We keep losing time on strip-outs and vehicle dismantling because one machine holds a piece while a man goes in with a torch. I want a tracked demolition machine with two arms: a big one with a grapple, and a small one with a cutter for cables, pipes and reinforcement up to 20 mm. One operator runs both. It should be in the 17-tonne class, and under 20 t with both tools on, because of our trailer. We'd build twelve a year.

The grapple takes up to 1,550 kg, at 3.5 m from the slew centre in any direction with the small arm tucked in. The cutter arm takes up to 450 kg. Both should lift that wherever stability allows, and the machine must stop the operator at 75% of the tipping load (ISO 10567). At the tool pin I need 6.5 m out and 7.5 m up on the big arm, 5 m and 4.5 m on the small one. The cutter must get to a piece held straight ahead, 4.5 m from the slew centre. Keep it within 3 m wide for the road and 1.65 m tail radius for alleys. It has to do 4.5 km/h, climb 30% ramps, stay under 70 kPa average on yard slabs, and work eight hours flat out on one tank. Electrics are 24 V, like the rest of the fleet.

Rubble will come at the cab, so front protection to ISO 10262 level II and a second way out. A burst hose must not drop an arm or the load. I'm aiming at €280k to build each one, with no more than €40k of tooling up front. How you get there is up to you.

---

**What two arms ask of one base**

The hard cases are a full grapple over the side, the cutter arm at full stretch, and one jaw stalling alone. I allow 1.07 t for the grapple, 0.83 t for its arm and 1.13 t for the boom.

Two equal arms would be simpler to draw. But a second full-size front adds about 2.1 t some 3 m ahead. A counterweight 1.2 m behind the axis then needs 5 t more, which makes a 24 t machine. So the cutter gets a lighter front.

**Where the cutter arm stands**

Beside the cab, clear of the door handle, it would block the door and make the machine about 3 m wide, with nothing to spare. I put it ahead of the cab's left corner, where the width is about 2.7 m over the cutter's hoses.

A fixed foot there fails: the two arms' planes lie 1,355 mm apart and never meet. The foot is therefore a post that swings 30° each way on an 80 mm king pin. To reach a piece 4.5 m ahead it turns 24° and needs 3.3 m from the king pin; the arm has 4.06 m.

The post hangs on a 250 x 450 x 12 tube across the nose. A stalled sub boom puts 210 MPa on the king pin's lugs, and twists the tube with about 77 kN m, or 31 MPa (T/2At) clear of its hose holes. An open beam would be poor at this.

**A short tail**

The counterweight ends at 1,480 mm radius. Steel is 9% denser than iron, so seven flame-cut slabs, about 3 t, fill a cast-iron shell. Only the curved shell needs a pattern. Four M24 rods hold the stack.

**Lifting**

Eleven double-acting cylinders move the arms and jaws. They are bought, and their stroke ends are the stops.

Two 105 mm lift cylinders push 594 kN at 343 bar. Near full stretch the boom needs about 175 kN m and gets 387 (594 x 0.651 m). At its top stop the lever falls to 0.317 m: 188 kN m against about 120.

The arm cylinder, 140/90, pulls 310 kN. At the arm's outer stop that is 111 kN m against 58 with the load hanging, and about 80 with the grapple held out level. A 130 mm bore would give 85, of which ISO 10567 counts only 87%, or 74. The tilt cylinder gives 61 kN m at its mean lever; a full grapple held level needs 34. Curled right in under the arm, the lever shrinks to 0.108 m, and 326 kN of push gives 35.

The small arm runs at 245 bar. With the load hanging at full reach its boom needs 41 kN m and gets 72. At its lower stop the 100 mm bore gives 35 against about 29 with the cutter tilted out; 90 mm would give 28. A stop 10° lower would shrink the lever from 182 to 103 mm, and the valve would only hold the load. The rod is 60 mm thick, because one of 50 would buckle at 1.8 times the push. The arm needs 12 at its outer stop, and 19 with the cutter held out in line. Its 90 mm bore gives 27; 80 mm would give just the 19. When the cylinders stall, the ears of these two and of the main arm's see at most 232 MPa. The sub tilt gives 15 at its mean lever against 7, but curled in only 6.8 (108 x 0.063); the swing gives 31 against about 4 on a 5° slope.

**Gripping and cutting**

Two tines close between three, so the jaws can cross. A link times them, and one 125 mm cylinder drives both. At its worst lever each jaw still presses with 35 kN at the tips (421 x 0.188 / 2 / 1.12). The tines also hook under the piece, which weighs 15 kN.

If one jaw meets the work alone, I estimate 850 kN in the timing link. Its eyes have 39 x 82 mm of section, so 266 MPa, and it is made of tempered 42CrMo4. The jaws turn on hardened steel bushes, because about 84 MPa is more than I would put on bronze.

Each cutter jaw has its own 110 mm cylinder. A 20 mm bar needs about 138 kN (314 mm² x 440 MPa). At the outer end of the blade, with the jaws shut, there is 152 kN. The blades are O1 tool steel, hardened through, and held by two screws so that they can be reground.

Both tools turn on bought rotators of 2 and 0.6 kN m. A full load 0.5 m off centre on a 5° slope asks 0.7 and 0.2. With the tool held out level it would ask 7.6 and 2.2 and turn the tool, so stronger rotators or a turn lock have to be worked out before release.

**Tracks and slewing**

About 2.9 m of 500 mm shoe on each side carries 17.3 t at 59 kPa, or 64 with a full grapple. Shoes of 400 mm would give 73.

A 30% ramp takes 65 kN, counting 10% rolling resistance. Fixed 37 cm³ motors would pull only 62 even at their peak (110 x 37/66), and fixed 66 cm³ ones would reach 3.1 km/h (5.5 x 37/66). A two-speed motor does both: 89 kN rated, and 5.5 km/h.

The recoil spring is fitted at 118 kN, over twice the 55 kN peak pull of a chain, so driving does not compress it.

The slew pinion's 5.1 kN m becomes 33 at the ring (84/13 teeth). Grapple and load on a 5° slope need about 10.

**Plate, bosses and pins**

Twelve machines a year cannot pay for press tools or forging dies. Booms and arms are welded S355 boxes of laser-cut plate; the main boom has 10 mm sides and 12 mm skins. Hood and roof hatch are flat plates on a ring of bent tube instead of pressings. Only the counterweight shell and the idler are sand-cast.

Bosses are sawn from hollow bar, welded in, then line-bored, so that weld distortion does not tilt the bushes. The arm joints have bronze bushes, dust seals and induction-hardened 42CrMo4 pins. Tines and jaws are 450 HB wear plate, preheated for welding.

Engine, pumps, valves, cylinders, chains, travel and slew drives, slewing ring and rotators are bought.

**Oil, hoses and the limiter**

The two main pumps could ask for 126 kW (220 l/min at 343 bar) from a 69 kW diesel, so they are power-limited. A separate gear pump feeds the cutter arm, which keeps its own flow while the big arm moves.

Hoses loop across the joints, and most lines run in steel pipe along both booms and the main arm. The small arm's hoses pass through the nose tube and rise near the king pin. A six-way swivel feeds the tracks.

Seven angle sensors, a swing stroke sensor and pressure sensors on both booms' cylinders feed the limiter. It also stops a tool 300 mm short of the cab and the other arm. An emergency stop on each console cuts valves, pilot oil and engine.

Boom, arm, sub boom and sub arm cylinders carry holding valves on their ports, and the grapple a check valve.

**The cab**

A lump would push a bare mesh into the windscreen. Slats of 8 x 55 mm stand behind every second web, and each yields at 8.7 kN. Three take 1.3 kJ in the 49 mm before the windscreen. Level II's 5.8 kJ needs about 220 mm, so the guard reaches it, and glass would go. It is therefore 6 mm polycarbonate, which bends without splintering, and the test must show that the guard stops short of the operator.

The door slides, so it opens beside a wall. The roof hatch is the second way out, through a 495 x 650 mm opening.

**Building and service**

The undercarriage is completed first. The equipped upper frame is lowered onto the ring and bolted from below. Counterweight and covers follow, then the main front, the cab over its ready-fitted floor, the cutter front and the hoses.

The lift cylinders' foot pins go in from between their ears, so they come out with the cab in place. A hand hole reaches each track adjuster.

**Check against the brief**

- Mass: met, 17.3 t with tools.
- Width and tail: met, about 2.8 m at most, with the small arm straight ahead and the cutter turned across, and 1.48 m.
- Reach: met, 7.24 m out and 8.39 m up; small arm 5.55 and 5.14 m.
- Cutter to a piece at 4.5 m: met.
- 1,550 kg at 3.5 m: to be tested. I estimate 4.3 m within 75% of side tipping, 750 kg at 6 m and 300 kg at 9 m.
- Lifting 1,550 kg wherever stability allows: missed with the grapple curled in, otherwise to be tested. With the grapple held out level at the arm's outer stop, ISO 10567 counts 87% of the 111 kN m, or 97, against about 80. Curled in, the tilt has 30 (87% of 35) against 34: its linkage must change, or its inner stop come sooner.
- Lifting 450 kg everywhere: missed with the cutter curled in, otherwise to be tested. At the sub boom's lower stop the same 87% leaves about 30 of the 35 kN m, against about 29 with the cutter tilted out. That is a thin margin, so a lift from this stop has to be part of the test. The stop costs about 0.3 m of depth. The sub arm with the cutter held out in line has 23 (87% of 27) against 19. The sub tilt, curled in, has 6 against 7 and needs the same change as the main one.
- Tipping cut-out: fitted, to be tested.
- 20 mm bar: to be tested. At the blade's outer end 152 kN against 138 leaves 10% for stronger bars and worn blades. For cables and pipes the brief gives no other size; the largest must be asked of the buyer.
- Speed, ramp and ground pressure: met, 5.5 km/h, 89 kN against 65, and 59 kPa.
- Eight hours: met, about 11. Some 210 usable litres last that long at 19 l/h (69 kW at 230 g/kWh).
- 24 V: met, with two 12 V batteries.
- One operator: one seat between two joystick consoles is drawn; how twelve moves share them has to be worked out.
- Front guard, level II: to be tested.
- Second way out: met by the hatch as drawn (ISO 2867 asks 450 x 650 mm), and to be tried again under the roof guard.
- Burst hose: partly missed. The arms stay up and the grapple stays shut, but the tilt, swing and cutter cylinders have no valves of their own, so a tool can swing down about its pin, the small arm can swing aside on a slope, and the cutter can let go of a piece that it holds. These five cylinders need holding valves too, and the swing and the two tilt cylinders double ones, because a slope can fall to either side and a tool can lean to either side of its pin. Room for the valves and the way of their hoses have to be worked out.
- Cost: not costed, so €280k a machine and €40k of tooling both stay open until quotes are in. Cut plate, bought units and only two casting patterns serve both aims.

There is no guard over the roof, so work under loose ceilings is excluded until one is added. Strip-outs are full of them, so every machine must get a roof guard that also covers the hatch, which lies over the seat, and still lets it open; its strength and mass have to be worked out.

The model below has neither this guard nor the five missing holding valves. Both hold up its release, and so do the weak curled-in tilts and the rotators.

design.py (build123d, millimetres) builds the pieces and their assembly, and ends with product, the parts list, where each made piece names the folder of its shop programs. Its other words: bodies: what moves as one, the first standing still; joins: how the copies of a body hold; joints: a tree, each at 0 in the pose drawn; stops: copies that meet at the end of a range; loops: pins that close a linkage; couples: gears, screws, belts and cables; springs: their two ends; cables: drawn only; order: each copy with the way it comes from, and how far; show: about six seconds of the product at work; yearly: how many are made in a year; spec: the ratings, loads, sizes and flows of such a product; drives: what moves each axis; tools: tool points with their payload. Part 1 of 6:

FILE: design.py
import cmath
import math
from collections import defaultdict
from functools import partial

from build123d import *


# ---------------------------------------------------------------- axes
# The upper body looks toward -x. A link's own x runs to the next pin, y to its back, z to the machine's right.
TRACKS_TURNED = 39
BOOM_FOOT, BOOM_Y = (-340, 1885), 185
BOOM, ARM = 4600, 2520
KING = (-1490, -1170)
SUB_FOOT = (-160, 1530)
SUB_BOOM, SUB_ARM = 2680, 1380
GRAPPLE_AXIS, CUTTER_AXIS = 200, 125

# Each joint as it stands, and the two ends of its range, in degrees from the link before.
ANGLES = {
    "boom": (46, -21, 81),
    "arm": (-117, -152, -30),
    "tilt": (-7, -140, 30),
    "grapple jaws": (-44, -44, 10),
    "swing": (30, -30, 30),
    "sub boom": (35, -47, 79),
    "sub arm": (-101, -149, -34),
    "sub tilt": (-16, -140, 30),
    "cutter jaw": (0, -34, 0),
}
OUTER_JAW_OPEN, GRAPPLE_TURNED, CUTTER_TURNED = 28, 0, 55

# ---------------------------------------------------------------- stock, fits and finishes
STEEL, SHEET, MILD = "structural steel S355", "steel DC01", "mild steel S235"
C45, ALLOY, WEAR, BRONZE = "steel C45", "alloy steel 42CrMo4", "wear steel 450 HB", "phosphor bronze"
ORANGE, GREY, BLACK, SILVER = "#e2571b paint", "#3b3d40 paint", "#232325 paint", "#cfd2d4 paint"
ROOT = 0.1  # root gap of a welded seam
BAR_GAP = 0.15  # round a bar or boss of peeled stock, h11, that is welded into a laser-cut or bored hole
PLAY, PRESS, SEAT_PRESS = 0.16, 0.09, 0.05  # off a pin; on a bush, whose bore closes by as much; on a ground seat
CLEAR = {3: 3.4, 6: 6.6, 8: 9, 10: 11, 12: 13.5, 16: 17.5, 20: 22, 24: 26}
PITCH = {3: 0.5, 6: 1, 8: 1.25, 10: 1.5, 12: 1.75, 14: 1.5, 16: 2, 20: 2.5, 24: 3}  # M14 is the grease nipples' fine thread
UP, DOWN, FRONT, BACK, LEFT, RIGHT = (0, 0, 1), (0, 0, -1), (-1, 0, 0), (1, 0, 0), (0, -1, 0), (0, 1, 0)
XP, XN, YP, YN, ZP, ZN = BACK, FRONT, RIGHT, LEFT, UP, DOWN
HERE, FLIP = Location(), Rot(180, 0, 0)
SIDES = (-1, 1)


# ---------------------------------------------------------------- sketches
def xy(c):
    return c.real, c.imag


def polar(r, degrees, about=(0, 0)):
    return xy(complex(*about) + cmath.rect(r, math.radians(degrees)))


def ring_of(count, circle, first=0):
    return [polar(circle / 2, first + 360 * k / count) for k in range(count)]


def corners(x, y, about=(0, 0)):
    return [(about[0] + i * x, about[1] + j * y) for i in SIDES for j in SIDES]


def sized(points, d):
    return [(*p, d) for p in points]


def eye(centre, r):
    """A node of an outline that the edge passes round. Other nodes are corners: (x, y) or (x, y, radius)."""
    return (*centre, r, "eye")


def rect(x0, x1, y0, y1, r=0):
    return [(x, y, r) if r else (x, y) for x, y in ((x0, y0), (x1, y0), (x1, y1), (x0, y1))]


def slot(a, b, width):
    return [eye(a, width / 2), eye(b, width / 2)]


def disc(d, centre=(0, 0)):
    return [eye(centre, d / 2)]


def dog_bone(length, r, waist):
    return [eye((0, 0), r), (1.6 * r, -waist, r), (length - 1.6 * r, -waist, r), eye((length, 0), r), (length - 1.6 * r, waist, r), (1.6 * r, waist, r)]


def mirrored(half):
    """An outline from its half on the +y side."""
    return [*half, *((n[0], -n[1], *n[2:]) for n in half[::-1] if n[1])]


def moved(nodes, dx, dy):
    return [(n[0] + dx, n[1] + dy, *n[2:]) for n in nodes]


def sense(nodes):
    p = [complex(*n[:2]) for n in nodes]
    return -1 if sum((a.conjugate() * b).imag for a, b in zip(p, p[1:] + p[:1])) < -1e-6 else 1


def tangents(rings, closed):
    """The straights that touch each ring (centre, radius) and the next: start, end and heading, as complex numbers."""
    out = []
    for (a, ra), (b, rb) in zip(rings, rings[1:] + rings[:closed]):
        way = (b - a) / abs(b - a) * cmath.exp(-1j * math.asin((rb - ra) / abs(b - a)))
        out.append((a - 1j * way * ra, b - 1j * way * rb, way))
    return out


def legs(nodes, closed=False):
    """The straights between the nodes' arcs."""
    rings = [(complex(*n[:2]), n[2] * sense(nodes) if len(n) == 4 else 0) for n in nodes]
    sharp = tangents(rings, closed)
    for k, node in enumerate(nodes):
        if len(node) == 3:
            a, b = sharp[k - 1][2], sharp[k][2]
            turn = cmath.phase(b / a)
            rings[k] = rings[k][0] + (b - a) / abs(b - a) * node[2] / math.cos(turn / 2), math.copysign(node[2], turn)
    return tangents(rings, closed)


def inset(nodes, by):
    """The outline with every straight moved in, and its corners so much sharper."""
    lines, out = legs([n[:2] for n in nodes], True), []
    for node, (_, _, a), (_, _, b) in zip(nodes, lines[-1:] + lines, lines):
        out.append((*xy(complex(*node[:2]) + 1j * sense(nodes) * by * (a + b) / (1 + (a.conjugate() * b).real)), *(r - by for r in node[2:])))
    return out


def run(nodes, closed=False, left=0):
    """Lines and tangent arcs through the nodes, set off to the left."""
    straights, edges = [(a + 1j * w * left, b + 1j * w * left, w) for a, b, w in legs(nodes, closed)], []
    for (a, b, way), after in zip(straights, straights[1:] + [straights[0] if closed else None]):
        edges.append(Edge.make_line(xy(a), xy(b)))
        if after and abs(after[0] - b) > 1e-6:
            edges.append(Edge.make_tangent_arc(xy(b), xy(way), xy(after[0])))
    return edges


def outline(nodes):
    if len(nodes) == 1:
        return Face(Wire.make_circle(nodes[0][2], Plane(nodes[0][:2])))
    return Face(Wire(run(nodes[:: sense(nodes)], True)))


def band(path, t, gap=0):
    """The section of a folded sheet, which lies to the left of its path."""
    near, far = run(path, left=gap), run(path, left=gap + t)
    face = Face(Wire([*near, Edge.make_line(near[-1] @ 1, far[-1] @ 1), *far, Edge.make_line(far[0] @ 0, near[0] @ 0)]))
    return face if face.normal_at().Z > 0 else -face


def spot(path, leg, along, left=0):
    """A frame on a leg of a path: x along it, y to its left."""
    start, _, way = legs(path)[leg]
    return Pos(*xy(start + way * complex(along, left))) * Rot(0, 0, math.degrees(cmath.phase(way)))


def beside(path, leg, along, left=0):
    return tuple(spot(path, leg, along, left).position)[:2]


def beside_corner(path, node, left):
    """Where the two legs at a node meet when both are set off to the left."""
    a, b = (1j * way for _, _, way in legs(path)[node - 1 : node + 1])
    return xy(complex(*path[node][:2]) + left * (a + b) / (1 + (a.conjugate() * b).real))


def leg_length(path, leg):
    a, b, _ = legs(path)[leg]
    return abs(b - a)


def facet(path, leg):
    """The plane of one leg of a folded sheet: x along the leg, y across the sheet, z out of its near face."""
    return Plane(spot(path, leg, 0) * Rot(90, 0, 0))


def grille(x, y, columns, rows, pitch, web, rise=None):
    rise = rise or pitch
    return [rect(x + i * pitch, x + (i + 1) * pitch - web, y + j * rise, y + (j + 1) * rise - web) for i in range(columns) for j in range(rows)]


def gear_outline(module, teeth, shift, tip, root, thin):
    """Involute teeth at 20 degrees; the first stands on +x."""
    pitch, alpha = module * teeth / 2, math.radians(20)
    base = pitch * math.cos(alpha)
    involute = lambda r: math.tan(a := math.acos(min(base / r, 1))) - a
    half = lambda r: math.degrees((module * (math.pi / 2 + 2 * shift * math.tan(alpha)) - thin) / (2 * pitch) + involute(pitch) - involute(r))
    radii, edges = [max(root, base) + (tip - max(root, base)) * (k / 6) ** 1.5 for k in range(7)], []
    fillet = math.degrees(0.14 * module / root) * (root < base)  # what the hob leaves at the root
    for k in range(teeth):
        a, b = 360 * k / teeth, 360 * (k + 1) / teeth
        rise, fall = [polar(r, a - half(r)) for r in radii], [polar(r, a + half(r)) for r in radii[::-1]]
        edges += [Edge.make_spline(rise), Edge.make_three_point_arc(rise[-1], polar(tip, a), fall[0]), Edge.make_spline(fall)]
        foot, next_foot = polar(root, a + half(root) + fillet), polar(root, b - half(root) - fillet)
        edges.append(Edge.make_three_point_arc(foot, polar(root, (a + b) / 2), next_foot))
        if root < base:
            edges += [Edge.make_line(fall[-1], foot), Edge.make_line(next_foot, polar(base, b - half(base)))]
    return Face(Wire(edges))


# ---------------------------------------------------------------- features
def block(x0, x1, y0, y1, z0, z1, r=0):
    solid = Solid.make_box(x1 - x0, y1 - y0, z1 - z0, Plane((x0, y0, z0)))
    return solid.fillet(r, solid.edges()) if r else solid


def peg(start, way, d, length):
    return Solid.make_cylinder(d / 2, length, Plane(start, z_dir=way))


def prism(nodes, z0, z1, plane=Plane.XY):
    return Solid.extrude(plane.offset(z0) * outline(nodes), plane.z_dir * (z1 - z0))


def spun(profile, axis=Axis.Z):
    """A solid of revolution from nodes (radius, height) about z, or (length, radius) about x."""
    return Solid.revolve((Plane.XZ if axis == Axis.Z else Plane.XY) * outline(profile), 360, axis)


def tapped(start, way, d, depth):
    """A blind thread, with the core hole and the drill point under it."""
    core, floor = (d - PITCH[d]) / 2, depth + 3 * PITCH[d]
    return spun([(0, 0), (d / 2, 0), (d / 2, depth), (core, depth), (core, floor), (0, floor + 0.6 * core)]).moved(Location(Plane(start, z_dir=way)))


def built(*bodies, less=()):
    """Bodies joined, less their holes and pockets."""
    with BuildPart() as piece:
        add(bodies)
        if less:
            add(less, mode=Mode.SUBTRACT)
    return piece.part


def plate(nodes, t, holes=(), windows=(), less=()):
    """A flat piece on z = 0, with round holes (x, y, d), windows, and holes that are drilled across it."""
    cuts = [outline(disc(d, (x, y))) for x, y, d in holes] + [outline(w) for w in windows]
    with BuildPart() as piece:
        with BuildSketch():
            add(outline(nodes))
            if cuts:
                add(cuts, mode=Mode.SUBTRACT)
        extrude(amount=t)
        if less:
            add(less, mode=Mode.SUBTRACT)
    return piece.part


def folded(path, t, width, cuts=None, gap=0):
    """Sheet that is folded or rolled along a path, even about z = 0. cuts: the outlines to cut from each leg."""
    tools = [prism(c, -t - gap - 1, 1, facet(path, leg)) for leg, shapes in (cuts or {}).items() for c in shapes]
    with BuildPart() as piece:
        with BuildSketch(Plane.XY.offset(-width / 2)):
            add(band(path, t, gap))
        extrude(amount=width)
        if tools:
            add(tools, mode=Mode.SUBTRACT)
    return piece.part


def turned(profile, less=()):
    with BuildPart() as piece:
        with BuildSketch(Plane.XZ):
            add(outline(profile))
        revolve(axis=Axis.Z)
        if less:
            add(less, mode=Mode.SUBTRACT)
    return piece.part


def hollow_section(w, h, wall, r):
    return Face(outline(rect(-w / 2, w / 2, -h / 2, h / 2, r)).outer_wire(),
        [outline(rect(wall - w / 2, w / 2 - wall, wall - h / 2, h / 2 - wall, r - wall)).outer_wire()])


def round_section(d, wall=0):
    return Face(Wire.make_circle(d / 2), [Wire.make_circle(d / 2 - wall)] if wall else [])


def sawn(section, length, less=()):
    """A length of stock along z, even about z = 0."""
    with BuildPart() as piece:
        extrude(section.moved(Pos(0, 0, -length / 2)), amount=length, dir=ZP)
        if less:
            add(less, mode=Mode.SUBTRACT)
    return piece.part


def bent(section, path):
    """Tube or rod that is bent along a path in the xy plane."""
    start, _, way = legs(path)[0]
    with BuildPart() as piece:
        sweep(Plane(xy(start), x_dir=xy(1j * way), z_dir=xy(way)) * section, Wire(run(path)))
    return piece.part


# ---------------------------------------------------------------- the list of pieces
PIECES, MAKERS = {}, {}


def made(material, finish, **more):
    """Lists make_side_link as the piece "Side link"."""

    def listed(make):
        folder = make.__name__[5:]
        name = folder.replace("_", " ").capitalize()
        PIECES[name], MAKERS[name] = {"folder": folder, "material": material, "finish": finish, **more}, make
        return make

    return listed


def inner_threads(taps):
    return [{"male": False, "d": d, "pitch": PITCH[d], "from": list(p), "to": list(Vector(p) + Vector(way) * depth)} for p, way, d, depth in taps]


def buy(name, make, sold_as, finish, kg, taps=(), material="steel", **more):
    """Lists a bought unit. taps: its tapped holes, each (mouth, way in, size, depth)."""
    threads = inner_threads(taps) + more.pop("threads", [])
    PIECES[name] = {"bought": sold_as, "finish": finish, "material": material, "grams": round(kg * 1000),
        **more} | ({"threads": threads} if threads else {})
    MAKERS[name] = (lambda: built(make(), less=[peg(*tap) for tap in taps])) if taps else make


def bought(sold_as, finish, kg, taps=(), **more):
    def listed(make):
        buy(make.__name__[5:].replace("_", " ").capitalize(), make, sold_as, finish, kg, taps, **more)
        return make

    return listed


HEXAGON = {6: (10, 4), 8: (13, 5.3), 10: (16, 6.4), 12: (18, 7.5), 16: (24, 10), 20: (30, 12.5), 24: (36, 15)}  # ISO 4017: across flats, head


# Every bolt is of class 10.9, and is tightened to its torque with thread locker
def make_bolt(d, length):
    flats, head = HEXAGON[d]
    return built(prism(ring_of(6, flats / math.cos(math.pi / 6)), 0, head), peg((0, 0, 0), ZN, d, length))


def make_nut(d, height):
    return plate(ring_of(6, HEXAGON[d][0] / math.cos(math.pi / 6)), height, [(0, 0, d)])


def make_washer_m24():
    return plate(disc(44), 4, [(0, 0, 25)])


def standard(name, make, size, finish="zinc steel"):
    PIECES[name], MAKERS[name] = {"bought": size, "finish": finish}, make


standard("Nut M8", partial(make_nut, 8, 6.8), "ISO4032 M8")
standard("Nut M24", partial(make_nut, 24, 21.5), "ISO4032 M24")
standard("Washer M24", make_washer_m24, "ISO7089 M24")

# ---------------------------------------------------------------- the assembly line
PLACES, BODIES, JOINS, JOINTS, LOOPS, COUPLES, STOPS, SPRINGS, DRIVES, CABLES = defaultdict(list), defaultdict(list), [], [], [], [], [], [], [], []


def point(frame, *p):
    return [round(v, 4) for v in (frame * Pos(*p)).position]


def heading(frame, way):
    return [round(v, 7) for v in ((frame * Pos(*way)).position - frame.position).normalized()]


def lengthwise(y, x=0, z=0):
    """Stands a plate up along the machine: its outline is in x and z, and it lies to the left of y."""
    return Pos(x, y, z) * Rot(90, 0, 0)


def crosswise(x, y=0, z=0):
    """Stands a plate up across the machine: its outline is in y and z, and it lies behind x."""
    return Location(Plane((x, y, z), YP, XP))


def facing(p, way):
    return Location(Plane(p, z_dir=way))


def onward(p, degrees=0):
    return Pos(*p) * Rot(0, 0, degrees)


def pair(inner, t):
    """Two plates of thickness t, with their inner faces at z = +-inner."""
    return [Pos(0, 0, -inner - t), Pos(0, 0, inner)]


class Bench:
    """A sub-assembly: places its pieces in its own frame, and keeps their body, their joins and their order."""

    def __init__(self, name, frame, body):
        self.name, self.frame, self.body, self.steps = name, frame, body, []

    def copy(self, piece, place=HERE, body=None, **joined):
        PLACES[piece].append(self.frame * place)
        name = f"{piece}-{len(PLACES[piece])}"
        BODIES[body or self.body].append(name)
        JOINS.extend([name, other, kind] for kind, others in joined.items() for other in ([others] if isinstance(others, str) else others))
        return name

    def step(self, names, way, travel=300, then=()):
        """then: further moves on its way out, where a straight one would not get clear."""
        path = [[round(c * Vector(move).length, 3) for c in heading(self.frame, move)] for move in (Vector(way).normalized() * travel, *then)]
        self.steps.append({"put": names, "path": path} if then else {"put": names, "from": heading(self.frame, way), "travel": travel})
        return names

    def put(self, piece, place=HERE, way=UP, travel=300, body=None, **joined):
        return self.step([self.copy(piece, place, body, **joined)], way, travel)[0]

    def put_pair(self, piece, inner, t, way=None, place=HERE, **joined):
        return [self.put(piece, place * p, way or heading(place, side), **joined) for p, side in zip(pair(inner, t), (ZN, ZP))]

    def bolt(self, d, length, points, way=UP, place=HERE, body=None, painted=False, reach=0, then=()):
        """Hexagon bolts with their heads on the points; they come from way. Both are given in place. With reach they go in one by one, from so far off."""
        name = f"{'Painted bolt' if painted else 'Bolt'} M{d}x{length}"
        standard(name, partial(make_bolt, d, length), f"ISO4017 M{d}x{length}", ORANGE if painted else "blackened steel")
        bolts = [self.copy(name, place * facing(p, way), body) for p in points]
        for batch in [[one] for one in bolts] if reach else [bolts]:
            self.step(batch, heading(place, way), reach or length + 2, then)

    def take(self, other, way=UP, travel=300, then=()):
        self.steps.append({"group": other.name, "steps": other.steps})
        self.step([f"@{other.name}"], way, travel, then)


def hinge(name, on, moves, frame, span=None, axis=ZP):
    """A joint about an axis of a frame. span: as it stands, least, most."""
    limits = {"range": [span[1] - span[0], span[2] - span[0]]} if span else {}
    JOINTS.append({"name": name, "type": "hinge", "on": on, "moves": moves, "at": point(frame, 0, 0, 0), "axis": heading(frame, axis), **limits})


def loop(a, b, frame):
    LOOPS.append({"between": [a, b], "at": point(frame, 0, 0, 0), "axis": heading(frame, ZP)})


def drive(joint, by, rated, peak, speed):
    DRIVES.append({"joint": joint, "by": list(by), "rated": round(rated), "peak": round(peak), "speed": speed, "brake": True})


def copies(piece):
    shape = MAKERS[piece]()
    return [place * shape for place in PLACES[piece]]


# ---------------------------------------------------------------- pins, bosses and bushes
# By the pin's size: the boss and the bush across, the bush's length, the flange across and thick, its bolts, their circle and length.
BOSS = {80: 140, 70: 130, 65: 120, 50: 90, 45: 80}
BUSH = {80: (90, 80), 70: (85, 80), 65: (80, 70), 50: (60, 50), 45: (55, 40)}
FLANGE = {80: (150, 12), 70: (135, 12), 65: (130, 12), 50: (100, 10), 45: (95, 10)}
KEEPER = {80: (12, 120, 30), 70: (12, 106, 30), 65: (12, 101, 30), 50: (10, 78, 25), 45: (10, 73, 25)}
LONG_KEEPERS = {"Jaw pin": 35}  # its flange and cap take the black M12 bolt of the frame
LONG_CAP_BOLTS, LONG_CAP_THREADS = {"Jaw pin": 50}, {"Jaw pin": 40}  # its cap takes the frame's black M16 bolt too
SEAL, SQUEEZE, SHIM, PIN_END = 5, 0.14, 1, 4  # dust seal and its squeeze, side play, and what a pin stands out

# Each pin's size and the width over the ears that carry it.
PINS = {
    "Boom foot pin": (80, 700), "Lift pin": (70, 592), "Elbow pin": (70, 360), "Cylinder pin": (70, 200), "Tool pin": (65, 324),
    "King pin": (80, 470), "Sub foot pin": (65, 314), "Sub elbow pin": (50, 230), "Short pin": (50, 124),
    "Sub tool pin": (45, 210), "Cutter pin": (45, 156), "Jaw pin": (65, 156), "Link pin": (65, 324), "Sub link pin": (45, 210),
    "Grapple pin": (70, 124), "Pivot pin": (80, 324),
}
# The link pins carry a second link on their far end; the jaw pins tie the cutter's sides together against the blades' thrust
CAPPED, CAP_BOLT = ("Link pin", "Sub link pin", "Jaw pin"), (16, 35)
# Where a pin's grease way opens, between its bushes or into them. The cylinders' eyes have nipples of their own
GREASE = {
    "Boom foot pin": [-228], "Elbow pin": [-58], "Tool pin": [-50], "King pin": [-84], "Sub foot pin": [-40], "Sub elbow pin": [-20],
    "Short pin": [0], "Sub tool pin": [-30], "Cutter pin": [0], "Jaw pin": [0], "Link pin": [-75, 75], "Sub link pin": [-44, 44],
    "Grapple pin": [-28],
}
GREASE_WAY, GREASE_HOLE, NIPPLE, NIPPLE_DEPTH = 12.5, 5, 14, 10  # the nipple's thread is M14 x 1.5
# Each boss's pin and length.
BOSSES = {
    "Boom foot boss": (80, 648), "Lift boss": (70, 408), "Elbow boss": (70, 308), "Tool boss": (65, 272), "Knee boss": (65, 90),
    "King boss": (80, 348), "Sub foot boss": (65, 252), "Sub elbow boss": (50, 168), "Sub tool boss": (45, 168),
    "Sub knee boss": (45, 52), "Cutter boss": (45, 104), "Jaw boss": (65, 104), "Pivot boss": (80, 272),
}
PIVOT_BOSS = 130  # across: the timing link's pins pass close by
# The jaws of both tools turn on pairs of hardened steel bushes, and these are their lengths. When one jaw alone stalls its cylinder they
# bear 85 MPa in the grapple (805 kN, 400 MPa of bending in the pin) and 115 MPa in the cutter (650 kN)
HARD_BUSHES = {"Pivot boss": ("Pivot bush", 60), "Jaw boss": ("Jaw bush", 44)}


def keeper_holes(p, d, angle=0):
    return [polar(KEEPER[d][1] / 2, angle + a, p) for a in (0, 180)]


def pin_holes(p, d, angle=0):
    """A reamed hole for a pin, and the two tapped holes for its flange."""
    return [(*p, d), *sized(keeper_holes(p, d, angle), KEEPER[d][0])]


def boss_hole(p, d):
    return (*p, BOSS[d] + 2 * BAR_GAP)


def shaft(d, z0, z1, less=()):
    r = (d - PLAY) / 2
    return turned([(0, z0), (r - 1, z0), (r, z0 + 1), (r, z1 - 3), (r - 1, z1), (0, z1)], less)


def grease_way(name):
    """From where to where a pin is drilled along its axis. The link pin is drilled from both ends, and its cap's bolt plugs the far one."""
    d, span = PINS[name]
    return -span / 2 - FLANGE[d][1], span / 2 - CAP_BOLT[1] if name == "Link pin" else max(GREASE[name]) + GREASE_HOLE


def pin(name):
    d, span = PINS[name]
    holes = [tapped((0, 0, span / 2), ZN, CAP_BOLT[0], LONG_CAP_THREADS.get(name, CAP_BOLT[1]))] * (name in CAPPED)
    if name in GREASE:
        (start, end), r = grease_way(name), GREASE_WAY / 2
        holes += [spun([(0, start), (NIPPLE / 2, start), (NIPPLE / 2, start + NIPPLE_DEPTH), (r, start + NIPPLE_DEPTH), (r, end), (0, end + 0.6 * r)])]
        holes += [peg((0, 0, z), YP, GREASE_HOLE, d) for z in GREASE[name]]
    return shaft(d, -span / 2 - FLANGE[d][1], span / 2 + PIN_END * (name not in CAPPED), holes)


@bought("grease nipple M14x1.5, DIN 71412 A, straight", "zinc steel", 0.015,
    threads=[{"male": True, "d": NIPPLE, "pitch": 1.5, "from": [0, 0, -7.5], "to": [0, 0, 0]}])
def make_grease_nipple():
    head = spun([(0, 4), (3, 4), (2.45, 5.4), (2.45, 6.8), (3.25, 7.8), (3.25, 8.9), (1.6, 11.5), (0, 11.5)])
    return built(prism(ring_of(6, 19.6), 0, 4), head, peg((0, 0, 0), ZN, NIPPLE, 7.5))


# Picked at assembly to take up the side play: under the swing post's weight, and where it sets the cutter's blade gap
for size in (65, 80):
    buy(f"Thrust shim {size}", partial(plate, disc(BOSS[size] - 10), SHIM - 0.05, [(0, 0, size + 1)]),
        f"bronze thrust shim for a {size} pin, to suit", "bronze", size / 1300, material="phosphor bronze")


def pin_cap(d, kept=True):
    return plate(disc(FLANGE[d][0]), FLANGE[d][1], [(0, 0, CLEAR[CAP_BOLT[0]]), *sized(keeper_holes((0, 0), d) * kept, CLEAR[KEEPER[d][0]])])


def pin_flange(d):
    return plate(disc(FLANGE[d][0]), FLANGE[d][1], [(0, 0, d - PLAY + 2 * ROOT), *sized(keeper_holes((0, 0), d), CLEAR[KEEPER[d][0]])])


def boss(name, bushed=True, less=(), across=None):
    d, length = BOSSES[name]
    r, bore, z = (across or BOSS[d]) / 2, (BUSH[d][0] if bushed else d) / 2, length / 2
    return turned([(bore + 1, -z), (r, -z), (r, z), (bore + 1, z), (bore, z - 1), (bore, 1 - z)], less)


def bush(d, length=None):
    r, bore, length = (BUSH[d][0] + PRESS) / 2, d / 2, length or BUSH[d][1]
    return turned([(bore, 0), (r - 0.5, 0), (r, 1.5), (r, length), (bore + 1, length), (bore, length - 1)])


def make_dust_seal(d):
    seat = BUSH[d][0] / 2
    lip = d / 2 - SQUEEZE * (seat - d / 2)
    return turned([(d / 2 + 1, 0), (seat, 0), (seat, SEAL), (d / 2 + 1, SEAL), (lip, SEAL - 1), (lip, 1)])


for size in BUSH:
    buy(f"Dust seal {size}", partial(make_dust_seal, size), f"pin dust seal {size} x {BUSH[size][0]} x {SEAL}", "black rubber", size / 3000,
        material="rubber NBR")


def buy_hard_bush(name, d, length):
    buy(name, partial(bush, d, length), f"case-hardened steel bush {d} x {BUSH[d][0]} x {length} with grease grooves, 58 HRC", "steel",
        (BUSH[d][0] ** 2 - d**2) * length * 6.17e-6)


for hub, (title, bush_length) in HARD_BUSHES.items():
    buy_hard_bush(title, BOSSES[hub][0], bush_length)


@made(STEEL, ORANGE)
def make_boom_foot_boss():
    return boss("Boom foot boss")


SET_BOLTS_Z = (-184, 184)  # they lock the lift pin in its boss


@made(STEEL, ORANGE)
def make_lift_boss():
    return boss("Lift boss", False, [peg((0, 0, z), YP, 16, BOSS[70]) for z in SET_BOLTS_Z])


@made(STEEL, ORANGE)
def make_elbow_boss():
    return boss("Elbow boss")


@made(STEEL, ORANGE)
def make_tool_boss():
    return boss("Tool boss")


@made(STEEL, ORANGE)
def make_knee_boss():
    return boss("Knee boss")


@made(STEEL, GREY)
def make_king_boss():
    return boss("King boss")


@made(STEEL, ORANGE)
def make_sub_foot_boss():
    return boss("Sub foot boss")


@made(STEEL, ORANGE)
def make_sub_elbow_boss():
    return boss("Sub elbow boss")


@made(STEEL, ORANGE)
def make_sub_tool_boss():
    return boss("Sub tool boss")


@made(STEEL, ORANGE)
def make_sub_knee_boss():
    return boss("Sub knee boss")


@made(STEEL, BLACK)
def make_cutter_boss():
    return boss("Cutter boss")


@made(STEEL, BLACK)
def make_jaw_boss():
    return boss("Jaw boss")


# It carries its own grease nipple, so that its pin stays solid
@made(STEEL, ORANGE, threads=inner_threads([((PIVOT_BOSS / 2, 0, 0), XN, NIPPLE, NIPPLE_DEPTH)]))
def make_pivot_boss():
    return boss("Pivot boss", less=[peg((0, 0, 0), XP, NIPPLE, PIVOT_BOSS)], across=PIVOT_BOSS)


@made(BRONZE, "bronze")
def make_bush_80():
    return bush(80)


@made(BRONZE, "bronze")
def make_bush_70():
    return bush(70)


@made(BRONZE, "bronze")
def make_bush_65():
    return bush(65)


@made(BRONZE, "bronze")
def make_bush_50():
    return bush(50)


@made(BRONZE, "bronze")
def make_bush_45():
    return bush(45)


@made(STEEL, ORANGE)
def make_pin_flange_80():
    return pin_flange(80)


@made(STEEL, ORANGE)
def make_pin_flange_70():
    return pin_flange(70)


@made(STEEL, ORANGE)
def make_pin_flange_65():
    return pin_flange(65)


@made(STEEL, ORANGE)
def make_pin_flange_50():
    return pin_flange(50)


@made(STEEL, ORANGE)
def make_pin_flange_45():
    return pin_flange(45)


@made(ALLOY, ORANGE)
def make_boom_foot_pin():
    return pin("Boom foot pin")


@made(ALLOY, ORANGE)
def make_elbow_pin():
    return pin("Elbow pin")


@made(ALLOY, ORANGE)
def make_cylinder_pin():
    return pin("Cylinder pin")


@made(ALLOY, ORANGE)
def make_tool_pin():
    return pin("Tool pin")


@made(ALLOY, ORANGE)
def make_king_pin():
    return pin("King pin")


@made(ALLOY, ORANGE)
def make_sub_foot_pin():
    return pin("Sub foot pin")


@made(ALLOY, ORANGE)
def make_sub_elbow_pin():
    return pin("Sub elbow pin")


@made(ALLOY, ORANGE)
def make_short_pin():
    return pin("Short pin")


@made(ALLOY, ORANGE)
def make_grapple_pin():
    return pin("Grapple pin")


@made(ALLOY, ORANGE)
def make_pivot_pin():
    return pin("Pivot pin")


@made(ALLOY, ORANGE)
def make_sub_tool_pin():
    return pin("Sub tool pin")


@made(ALLOY, BLACK)
def make_cutter_pin():
    return pin("Cutter pin")


@made(ALLOY, BLACK)
def make_jaw_pin():
    return pin("Jaw pin")


@made(ALLOY, ORANGE)
def make_link_pin():
    return pin("Link pin")


@made(ALLOY, ORANGE)
def make_sub_link_pin():
    return pin("Sub link pin")


@made(ALLOY, ORANGE)
def make_lift_pin():
    d, span = PINS["Lift pin"]
    return shaft(d, -span / 2, span / 2, [tapped((0, 0, s * span / 2), (0, 0, -s), *CAP_BOLT) for s in SIDES])


@made(STEEL, ORANGE)
def make_pin_cap_70():
    return pin_cap(70, False)


@made(STEEL, ORANGE)
def make_pin_cap_65():
    return pin_cap(65)


@made(STEEL, ORANGE)
def make_pin_cap_45():
    return pin_cap(45)


for title in GREASE:
    mouth = grease_way(title)[0]
    PIECES[title]["threads"] = [{"male": False, "d": NIPPLE, "pitch": 1.5, "from": [0, 0, mouth], "to": [0, 0, mouth + NIPPLE_DEPTH]}]
for title in ("Pin flange 45", "Pin flange 65", "Pin cap 65"):
    PIECES[f"Black {title.lower()}"] = PIECES[title] | {"finish": BLACK}
    MAKERS[f"Black {title.lower()}"] = MAKERS[title]


def fit_cap(bench, name, place, body):
    """Bolts a cap to the +z end of a pin."""
    (d, span), painted = PINS[name], PIECES[name]["finish"] == ORANGE
    bench.put(f"Pin cap {d}" if painted else f"Black pin cap {d}", place * Pos(0, 0, span / 2), heading(place, ZP), 30, body)
    bench.bolt(CAP_BOLT[0], LONG_CAP_BOLTS.get(name, CAP_BOLT[1]), [(0, 0, span / 2 + FLANGE[d][1])], ZP, place, body, painted)


def fit_pin(bench, name, place, body):
    """Pushes a pin with its welded flange in from the -z side of place, and bolts the flange to the ear."""
    d, span = PINS[name]
    face, painted = -span / 2 - FLANGE[d][1], PIECES[name]["finish"] == ORANGE
    pinned = Bench(f"{name.lower()} {len(PLACES[name]) + 1}", bench.frame * place, body)
    pinned.put(f"Pin flange {d}" if painted else f"Black pin flange {d}", Pos(0, 0, face), ZN, weld=pinned.put(name))
    if name in GREASE:
        pinned.put("Grease nipple", Pos(0, 0, face) * FLIP, ZN, 10)
    bench.take(pinned, heading(place, ZN), span + 20)
    bench.bolt(KEEPER[d][0], LONG_KEEPERS.get(name, KEEPER[d][2]), [(*p, face) for p in keeper_holes((0, 0), d)], ZN, place, body, painted)
    if name in CAPPED:
        fit_cap(bench, name, place, body)
        bench.bolt(KEEPER[d][0], LONG_KEEPERS.get(name, KEEPER[d][2]), [(*p, -face) for p in keeper_holes((0, 0), d)], ZP, place, body, painted)


def fit_bushes(bench, name, place, holder):
    """Presses the bushes into a line-bored boss, and a dust seal after them at each end. A short boss takes one bush, in its middle."""
    d, length = BOSSES[name]
    piece, long = HARD_BUSHES.get(name, (f"Bush {d}", BUSH[d][1]))
    paired = length > 2 * (long + SEAL + 1)
    for k, end in enumerate((place, place * FLIP)):
        if paired or k == 0:
            bench.put(piece, end * Pos(0, 0, length / 2 - SEAL - 1 - long if paired else -long / 2), heading(end, ZP), press=holder)
        bench.put(f"Dust seal {d}", end * Pos(0, 0, length / 2 - SEAL - 1), heading(end, ZP), press=holder)


# ---------------------------------------------------------------- undercarriage
GAUGE, SHOE_WIDTH, CHAIN_PITCH, LINKS, TEETH = 1990, 500, 171.5, 44, 21
SHOE_PLATE, GROUSER, GROUSER_PITCH, LINK_TOP, LINK_RAIL, RAIL_IN, RAIL_OUT, CHAIN_BUSH = 9, 20, 57, 45, 42, 40, 72, 50
SHOE_BOLTS, LINK_FLANGE, TRACK_NUT, LIP_GAP = corners(GROUSER_PITCH / 2, 56), 20, 19, 4
CHAIN_Z = GROUSER + SHOE_PLATE + LINK_TOP
SPROCKET_R, IDLER_R = CHAIN_PITCH / 2 / math.sin(2 * math.pi / TEETH), 280
SPROCKET = (1425, CHAIN_Z + SPROCKET_R)
ROLLER_D, ROLLER_WIDTH, COLLAR, COLLAR_BASE, COLLAR_BOLT, COLLAR_BORE = 135, 180, 45, 51.5, 55, 40
ROLLERS_X, ROLLER_Z = (-1010, -700, -390, 0, 390, 700, 1010), CHAIN_Z + LINK_RAIL + ROLLER_D / 2
CARRIER = (110, 580)
COLLAR_Y = ROLLER_WIDTH / 2 + SHIM + COLLAR / 2
ROLLER_WAY = ROLLER_WIDTH / 2 + 6.5  # half the gap that the welded frame leaves for a roller
FRAME_X, FRAME_HALF, FRAME_FOOT, FRAME_EAVE, FRAME_RIDGE, FRAME_T = 1090, 140, ROLLER_Z + COLLAR_BASE, 430, 490, 12
FRAME_SECTION = [(FRAME_HALF, FRAME_FOOT + 20), (FRAME_HALF, FRAME_EAVE, 36), (0, FRAME_RIDGE, 36), (-FRAME_HALF, FRAME_EAVE, 36),
    (-FRAME_HALF, FRAME_FOOT + 20)]
YOKE_T, SPRING_SEAT, SEAT_T, RECOIL = 110, -115, 25, (190, 42, 680)  # the spring across, its wire and its fitted length
HAND_HOLE = 910  # along the frame's inner wall, to the adjuster's grease valve
GUARD_T, GUIDE, BRIDGE = 20, (470, 60, 40), (82, 25)  # the idler's fork: its cheeks, its guide bars, and the plates that tie them
SEAL_BORE, SEAL_DEPTH, OIL_HOLE, OIL_PLUG = {45: 68, 65: 100}, 16, 5, (12, 14)  # of rollers and idlers, by their shafts
DRIVE_BOLTS, SPROCKET_BOLTS, MOTOR_COVER_BOLTS = ring_of(12, 335, 15), ring_of(12, 380), ring_of(3, 200, 90)
TRAVEL_RATIO, MOTOR_FLANGE, MOTOR_PLATE, MOTOR_END = 55, 85, 32, 274  # the flange and the end inward of the chain's middle, and the plate's thickness
MOTOR_SPIGOT, HUB_SPIGOT = 280, 330  # the H8 bores on the travel drive's two spigots
SPOT_FACE = (390, 4)  # across and deep, on both sides of the motor plate
MOTOR_BACK = MOTOR_FLANGE + MOTOR_PLATE + SPOT_FACE[1]
CENTRE_TOP = [(-904, 451.05), (-520, 663, 30), (520, 663, 30), (904, 451.05)]
CENTRE_BOTTOM = [(854.9, 340), (520, 467, 30), (-520, 467, 30), (-854.9, 340)]
CENTRE_DECK, SEAT_Z, RING_Z, BASE_Z = 675, 780, 820, 900
CENTRE_BOX, CENTRE_WALL_T = 499, 12  # the four walls round the drum: their inner faces from the axis, and their thickness
CENTRE_FLOOR, CENTRE_ROOM = CENTRE_BOTTOM[1][1], CENTRE_TOP[1][1] - CENTRE_BOTTOM[1][1]
RACE_R, RING_R, PILOT, PILOT_PLAY = 487, 550, 5, 0.1  # the races outside, and the rims that centre them
INNER_RACE_BOLTS, OUTER_RACE_BOLTS, SWIVEL_BOLTS = ring_of(36, 915), ring_of(36, 1050, 5), ring_of(4, 180, 45)
MODULE, RING_TEETH, PINION_TEETH, SHIFT, BACKLASH = 10, 84, 13, 0.4, 0.4
PINION_ANGLE = 65
PINION = polar(MODULE * (RING_TEETH - PINION_TEETH) / 2, PINION_ANGLE)


def chain_pins(idler_x):
    """The pins round one track, starting over the carrier roller, and how far the last link passes the first pin."""
    top = (CARRIER[0], CARRIER[1] + ROLLER_D / 2 + LINK_RAIL + 0.2)
    straights = legs([top, eye((idler_x, CHAIN_Z + IDLER_R), IDLER_R), eye(SPROCKET, SPROCKET_R)], True)
    centres, track = [complex(idler_x, CHAIN_Z + IDLER_R), complex(*SPROCKET), None], []
    for (a, b, _), centre, after in zip(straights, centres, straights[1:] + straights[:1]):
        track.append(lambda s, a=a, b=b: a + (b - a) * s)
        if centre:
            sweep_angle = cmath.phase((after[0] - centre) / (b - centre)) % (2 * math.pi)
            track.append(lambda s, b=b, c=centre, t=sweep_angle: c + (b - c) * cmath.exp(1j * t * s))
    on_track = lambda s: track[min(int(s), 4)](s - min(int(s), 4))
    s, pins = 0, [complex(*top)]
    for _ in range(LINKS):
        low, high = s, s + 0.5
        for _ in range(32):
            s = (low + high) / 2
            low, high = (s, high) if abs(on_track(s) - pins[-1]) < CHAIN_PITCH else (low, s)
        pins.append(on_track(s))
    return pins[:-1], s - 5


def taut_idler():
    """The adjuster pushes the idler out until the chain is taut."""
    slack, taut = -1300, -1600
    for _ in range(24):
        x = (slack + taut) / 2
        slack, taut = (x, taut) if chain_pins(x)[1] > 0 else (slack, x)
    return x, CHAIN_Z + IDLER_R


IDLER = taut_idler()
CHAIN_PINS = chain_pins(IDLER[0])[0]
CHAIN_LINKS = [onward(xy((a + b) / 2), math.degrees(cmath.phase(b - a))) for a, b in zip(CHAIN_PINS, CHAIN_PINS[1:] + CHAIN_PINS[:1])]
SHOES = [link * Pos(0, -LINK_TOP) * Rot(90, 0, 0) for link in CHAIN_LINKS]
IDLER_TREAD = math.sqrt(IDLER_R**2 - CHAIN_PITCH**2 / 4) - LINK_RAIL
YOKE_BACK, YOKE_PLAY, RECOIL_TRAVEL = 315, 2, 50


@bought(f"sealed track chain, {LINKS} links, {CHAIN_PITCH} pitch, with square track nuts in its windows", BLACK, 290,
    [(point(shoe, *p, -LINK_FLANGE), heading(shoe, ZN), 16, TRACK_NUT) for shoe in SHOES for p in SHOE_BOLTS])
def make_track_chain():
    half, nut = CHAIN_PITCH / 2, LINK_FLANGE - LINK_TOP
    links = [link * outline([(8 - half, -LINK_TOP), (half - 8, -LINK_TOP), (half - 18, LINK_RAIL - 0.2), (0, LINK_RAIL),
        (18 - half, LINK_RAIL - 0.2)]) for link in CHAIN_LINKS]
    windows = [link * outline(rect(x - 15, x + 15, nut + TRACK_NUT, 12)) for link in CHAIN_LINKS for x, _ in SHOE_BOLTS[::2]]
    rail = (Sketch() + links + [outline(disc(76, xy(p))) for p in CHAIN_PINS] - windows).face()
    rails = [Solid.extrude(rail.moved(Pos(0, 0, z)), (0, 0, RAIL_OUT - RAIL_IN)) for z in (-RAIL_OUT, RAIL_IN)]
    chain = rails[0].fuse(rails[1], *(peg((*xy(p), 5 - RAIL_OUT), ZP, CHAIN_BUSH, 2 * RAIL_OUT - 10) for p in CHAIN_PINS))
    return chain.cut(*(shoe * peg((*p, 0), ZN, CLEAR[16], LINK_FLANGE) for shoe in SHOES for p in SHOE_BOLTS))


# Its lip stands clear of the next shoe, so that the track can bend backward.
@bought(f"triple-grouser track shoe {SHOE_WIDTH} for {CHAIN_PITCH} pitch, rolled boron steel, quenched", GREY, 10.5)
def make_shoe():
    face, tip, under, half = SHOE_PLATE, SHOE_PLATE + GROUSER, SHOE_PLATE + LIP_GAP, SHOE_WIDTH / 2
    grousers = [n for x in (GROUSER_PITCH, 0, -GROUSER_PITCH) for n in ((x + 10, face, 2.5), (x + 6.5, tip), (x - 6.5, tip), (x - 10, face, 2.5))]
    section = [(-83, 0), (82, 0), (82, under, 2.5), (101, under), (99, under + 7), (GROUSER_PITCH + 8, under + 7, 2.5), *grousers[1:], (-83, face)]
    holes = [peg((*p, 0), ZP, CLEAR[16], face) for p in SHOE_BOLTS] + [peg((GROUSER_PITCH / 2, 0, 0), ZP, 30, face)]
    return built(prism(section, -half, half, Plane.XZ), less=holes)


@made(C45, BLACK)
def make_sprocket():
    step, seat, tip, edges = 360 / TEETH, CHAIN_BUSH / 2 + 1, SPROCKET_R + 14, []
    for k in range(TEETH):
        centre = polar(SPROCKET_R + 0.85, k * step)
        edges += [polar(tip, (k - 0.42) * step), eye(centre, -seat), polar(tip, (k + 0.42) * step)]
    return plate(edges, 40, [(0, 0, HUB_SPIGOT), *sized(SPROCKET_BOLTS, CLEAR[16])])


TRAVEL_DRIVE = f"travel drive: two-speed piston motor 66 and 37 cm3, brake valve, parking brake and planetary reducer {TRAVEL_RATIO}:1, 16 kN m"


@bought(TRAVEL_DRIVE, BLACK, 85, [((*p, -85), ZP, 16, 30) for p in DRIVE_BOLTS] + [((*p, -275), ZP, 10, 20) for p in MOTOR_COVER_BOLTS])
def make_travel_motor_case():
    r = (MOTOR_SPIGOT - PILOT_PLAY) / 2
    case = spun([(0, -275), (120, -275), (120, -200), (r - 3, -190), (r - 3, -125), (r, -120), (r, -85), (190, -85), (190, -52), (125, -52), (125, 70),
        (20.1, 70), (20.1, -70), (70, -70), (70, -200), (0, -200)])
    return built(case, *(peg((*p, 69), ZP, 36, 70) for p in ring_of(3, 170)))


@bought(TRAVEL_DRIVE, "steel", 12)
def make_travel_motor_rotor():
    return built(spun([(0, -199.8), (65, -199.8), (65, -70.2), (20, -70.2), (20, 85), (26, 85), (26, 140), (0, 140)]),
        less=[peg((*p, -200), ZP, 20, 90) for p in ring_of(9, 90)])


@bought(TRAVEL_DRIVE, BLACK, 73, [((*p, -20), ZN, 16, 30) for p in SPROCKET_BOLTS])
def make_travel_hub():
    r = (HUB_SPIGOT - PILOT_PLAY) / 2
    hub = spun([(125.1, -51), (210, -51), (210, -20), (r, -20), (r, 22), (r - 2, 27), (r - 2, 180), (150, 195), (0, 195), (0, 140.5), (145, 140.5),
        (145, 70.2), (125.1, 70.2)])
    return built(hub, *(peg((*p, 190), ZP, 20, 11) for p in ring_of(3, 190) + [(0, 0)]))


MOTOR_PLATE_R, MOTOR_PLATE_X = 215, FRAME_X + 20 - SPROCKET[0]
MOTOR_BLANK = [(MOTOR_PLATE_X, FRAME_FOOT - SPROCKET[1]), eye((0, 0), MOTOR_PLATE_R), (MOTOR_PLATE_X, 75)]


# Its bore and both seats are cut after welding, square to the rollers' bars.
@made(STEEL, BLACK)
def make_motor_plate():
    d, depth = SPOT_FACE
    return plate(MOTOR_BLANK, MOTOR_PLATE + 2 * depth, [(0, 0, MOTOR_SPIGOT), *sized(DRIVE_BOLTS, CLEAR[16])],
        less=[peg((0, 0, z), ZP, d, depth) for z in (0, MOTOR_PLATE + depth)])


# Two gussets and the guard that runs on from them make a box of the motor plate, and carry it into the frame's inner wall
MOTOR_GUARD, GUSSETS_Z, GUSSET_T = [(-300, -117.5), eye((0, 0), 205), (-300, 48.5)], (257, 385), 20


@made(STEEL, BLACK)
def make_motor_guard():
    return folded(MOTOR_GUARD, 10, MOTOR_END - MOTOR_BACK)


@made(STEEL, BLACK)
def make_motor_gusset():
    wall, end, face = FRAME_HALF, FRAME_HALF + 9, MOTOR_BACK
    return plate([(830, wall), (FRAME_X - 1, wall), (FRAME_X - 1, end), (FRAME_X + 20, end), (FRAME_X + 20, face), (1230, face), (1230, face + 30),
        (1150, MOTOR_END), (FRAME_X, MOTOR_END), (830, wall + 15)], GUSSET_T)


@made(MILD, BLACK)
def make_motor_cover():
    return plate(MOTOR_GUARD, 6, sized(MOTOR_COVER_BOLTS, CLEAR[10]))


@made(C45, BLACK)
def make_roller():
    r, z, bore, seat = ROLLER_D / 2, ROLLER_WIDTH / 2, BUSH[45][0] / 2, SEAL_BORE[45] / 2
    half = [(bore, 0), (bore, z - SEAL_DEPTH - 1), (bore + 1, z - SEAL_DEPTH), (seat, z - SEAL_DEPTH), (seat, z - 1), (seat + 1, z), (r + 13, z),
        (r + 15, z - 2), (r + 15, RAIL_OUT + 12), (r, RAIL_OUT + 8), (r, 0)]
    return turned([n for n in mirrored(half) if n[1]])


ROLLER_SHAFT, IDLER_SHAFT, OIL_WAY = COLLAR_Y + COLLAR / 2, FRAME_HALF - YOKE_PLAY - 2, 138  # half their lengths, and how deep they are drilled


def oil_way(end):
    """From a plug in the shaft's end to the room between the bushes."""
    r, core, floor = OIL_PLUG[0] / 2, 5.1, OIL_WAY - end
    return [spun([(0, -end), (r, -end), (r, OIL_PLUG[1] - end), (core, OIL_PLUG[1] - end), (core, floor), (0, floor + 0.6 * core)]),
        peg((0, 0, floor - OIL_HOLE), YP, OIL_HOLE, 40)]


@bought("sealing plug M12 with hexagon socket and coated thread", "zinc steel", 0.007,
    threads=[{"male": True, "d": 12, "pitch": 1.75, "from": [0, 0, 0], "to": [0, 0, 10]}])
def make_oil_plug():
    return built(peg((0, 0, 0), ZP, 12, 10), less=[prism(ring_of(6, 6.9), 0, 6)])


def make_seal_ring(d):
    r = (SEAL_BORE[d] + SEAT_PRESS) / 2
    return turned([(d / 2 + 5.2, 4.05), (r - 0.5, 4.05), (r, 5.5), (r, SEAL_DEPTH - 1), (d / 2 + 5.2, SEAL_DEPTH - 1)])


def make_seal_seat(d):
    bore, r = d / 2, SEAL_BORE[d] / 2 - 0.5
    return turned([(bore, 0.2), (r, 0.2), (r, 4), (d / 2 + 5, 4), (d / 2 + 5, SEAL_DEPTH + SHIM), (bore, SEAL_DEPTH + SHIM)])

for size, bore in SEAL_BORE.items():
    for title, make in (("ring", make_seal_ring), ("seat", make_seal_seat)):
        buy(f"Seal {title} {size}", partial(make, size),
            f"metal face seal cartridge {size} x {bore} with shaft O-ring and bronze thrust ring", "steel", size**2 / 20000)


@made(ALLOY, BLACK)
def make_roller_shaft():
    r, seat, shoulder, end = (45 - PLAY) / 2, (COLLAR_BORE + SEAT_PRESS) / 2, COLLAR_Y - COLLAR / 2, ROLLER_SHAFT
    return turned(mirrored([(0, end), (seat - 1, end), (seat, end - 3), (seat, shoulder, 0.8), (r - 0.5, shoulder), (r, shoulder - 1.5)]), oil_way(end))


@made(STEEL, BLACK)
def make_roller_collar():
    nodes = [(72, COLLAR_BASE), (-72, COLLAR_BASE), (-72, COLLAR_BASE - 30), (-36, COLLAR_BASE - 30), eye((0, 0), 35),
        (36, COLLAR_BASE - 30), (72, COLLAR_BASE - 30)]
    r = COLLAR_BORE / 2
    lead_in = [spun([(0, z), (r + 1, z), (r, z + s), (0, z + s)]) for z, s in ((0, 1), (COLLAR, -1))]
    return plate(nodes, COLLAR, [(0, 0, COLLAR_BORE)],
        less=[*lead_in, *(peg((s * COLLAR_BOLT, COLLAR_BASE, COLLAR / 2), YN, CLEAR[16], 30) for s in SIDES)])


IDLER_HUB, IDLER_BUSH = 77, 54


@made(ALLOY, BLACK)
def make_idler():
    r, bore, seat, z = IDLER_TREAD, BUSH[65][0] / 2, SEAL_BORE[65] / 2, IDLER_HUB
    half = [(bore, z - SEAL_DEPTH), (seat, z - SEAL_DEPTH), (seat, z), (66, z), (72, 15, 10), (r - 30, 15, 10), (r - 22, RAIL_OUT),
        (r - 0.7, RAIL_OUT), (r, 36, 3), (r + 24, 33), (r + 25, 0)]
    return turned(mirrored(half))


@made(BRONZE, "bronze")
def make_idler_bush():
    return bush(65, IDLER_BUSH)


@made(ALLOY, BLACK)
def make_idler_shaft():
    return shaft(65, -IDLER_SHAFT, IDLER_SHAFT, oil_way(IDLER_SHAFT))


YOKE_LOCK = 109  # across to the set bolts that lock the shaft


@made(STEEL, BLACK)
def make_idler_yoke():
    half = [(YOKE_BACK, 110), (YOKE_BACK - 60, 120), (YOKE_BACK - 90, FRAME_HALF - YOKE_PLAY), (-70, FRAME_HALF - YOKE_PLAY), (-70, 78),
        (YOKE_BACK - 55, 78, 10)]
    holes = [peg((0, -FRAME_HALF, YOKE_T / 2), YP, 65, 2 * FRAME_HALF), peg((YOKE_BACK, 0, YOKE_T / 2), XN, 24, 55)]
    holes += [peg((0, s * YOKE_LOCK, YOKE_T / 2), XN, 12, 70) for s in SIDES]
    return plate(mirrored(half), YOKE_T, less=holes)


ADJUSTER = SPRING_SEAT - SEAT_T - IDLER[0] - YOKE_BACK
ADJUSTER_THREADS = [{"male": True, "d": 24, "pitch": 3, "from": [0, 0, a], "to": [0, 0, b]} for a, b in ((0, -45), (ADJUSTER + 10, ADJUSTER + 60))]
ADJUSTER_UNIT = "grease track adjuster with fill and relief valve, tie rod and spring seat, 250 kN"


@bought(ADJUSTER_UNIT, BLACK, 33, threads=ADJUSTER_THREADS)
def make_track_adjuster():
    seat, stop, valve = ADJUSTER - RECOIL[2], ADJUSTER - RECOIL_TRAVEL, -HAND_HOLE - IDLER[0] - YOKE_BACK
    body = spun([(0, -45), (12, -45), (12, 0), (30, 0), (30, 100), (45, 100), (45, seat - 20), (RECOIL[0] / 2, seat - 20), (RECOIL[0] / 2, seat),
        (50, seat), (50, seat + 200), (30, seat + 215), (30, stop), (12, stop), (12, ADJUSTER + 60), (0, ADJUSTER + 60)])
    return built(body, prism(ring_of(6, 22), 40, 66, Plane((0, 0, valve), z_dir=XP)), peg((60, 0, valve), XP, 7, 16))


@bought(ADJUSTER_UNIT, BLACK, 6)
def make_spring_seat():
    return turned([(13, 0), (RECOIL[0] / 2, 0), (RECOIL[0] / 2, SEAT_T), (35, SEAT_T), (35, SEAT_T + 16), (31, SEAT_T + 22), (28, SEAT_T + 22),
        (28, SEAT_T), (13, SEAT_T)])


# 790 N/mm: it presses with 118 kN as fitted, over twice the chain's peak pull of 55 kN, and with 158 kN at the stop, 42 mm short of solid.
@bought("track recoil spring 190 x 42 x 830 free, 14 coils, hot-coiled 51CrV4, ends closed and ground, preset", BLACK, 70)
def make_recoil_spring():
    d, wire, length = RECOIL
    return turned(rect(d / 2 - wire, d / 2, 0, length))


@made(STEEL, BLACK)
def make_side_frame():
    z = IDLER[1] - 8 - FRAME_SECTION[0][1]
    return folded(FRAME_SECTION, FRAME_T, 2 * FRAME_X, {0: [slot((z, s * HAND_HOLE - 20), (z, s * HAND_HOLE + 20), 80) for s in SIDES]})


def collar_bolts(x):
    return [x + s * COLLAR_BOLT for s in SIDES]


@made(STEEL, BLACK)
def make_roller_bar():
    return plate(rect(-FRAME_X, FRAME_X, ROLLER_WAY - COLLAR_Y, 35), 20, [(x, 0, 16) for roller in ROLLERS_X for x in collar_bolts(roller)])


@made(STEEL, BLACK)
def make_spring_bulkhead():
    w = FRAME_HALF - FRAME_T - ROOT
    return plate([(-w, 272), (-75, 272), (-60, 256), (60, 256), (75, 272), (w, 272), (w, 400), (50, 450), (-50, 450), (-w, 400)], 25,
        [(0, IDLER[1], 72)])


@made(STEEL, BLACK)
def make_side_frame_end():
    w = FRAME_HALF + 8
    return plate([(-w, FRAME_FOOT), (w, FRAME_FOOT), (w, FRAME_EAVE + 6), (0, FRAME_RIDGE + 8, 40), (-w, FRAME_EAVE + 6)], 20)


GUIDE_GAP = YOKE_T / 2 + YOKE_PLAY


# With its two guides each guard is a channel of W = 100 cm3 sideways: 75 MPa under a side load of 25 kN on the idler.
@made(STEEL, BLACK)
def make_idler_guard():
    top = IDLER[1] + GUIDE_GAP + GUIDE[2]
    return plate([(-1610, 185, 30), (-1500, 115, 60), (-1130, 115, 20), (-FRAME_X - 10, 258), (-1000, 258), (-1000, 405), (-FRAME_X, top + BRIDGE[1]),
        (-1180, top + BRIDGE[1]), (-1240, top), (-1610, top, 15)], GUARD_T)


@made(STEEL, BLACK)
def make_yoke_guide():
    return plate(rect(-GUIDE[0], 0, -GUIDE[1] / 2, GUIDE[1] / 2), GUIDE[2])


@made(STEEL, BLACK)
def make_fork_bridge():
    return plate(rect(-BRIDGE[0], 0, -FRAME_HALF, FRAME_HALF), BRIDGE[1])


@made(STEEL, BLACK)
def make_carrier_cradle():
    top, w, slope = CARRIER[1] - COLLAR_BASE, FRAME_HALF - 4, (FRAME_RIDGE - FRAME_EAVE) / FRAME_HALF
    roof = lambda y: FRAME_RIDGE + ROOT - slope * y
    nodes = [(w, roof(w)), (w, top), (ROLLER_WAY, top), (ROLLER_WAY, top - 36), (60, roof(60) + 20), (60, roof(60))]
    return plate(nodes, 150, less=[tapped((COLLAR_Y, top, z), YN, 16, 24) for z in collar_bolts(75)])


TRACK_STEP, STEP_ROD = [(-150, 0), (-150, 95, 40), (150, 95, 40), (150, 0)], 20


@made(MILD, BLACK)
def make_track_step():
    return bent(round_section(STEP_ROD), TRACK_STEP)
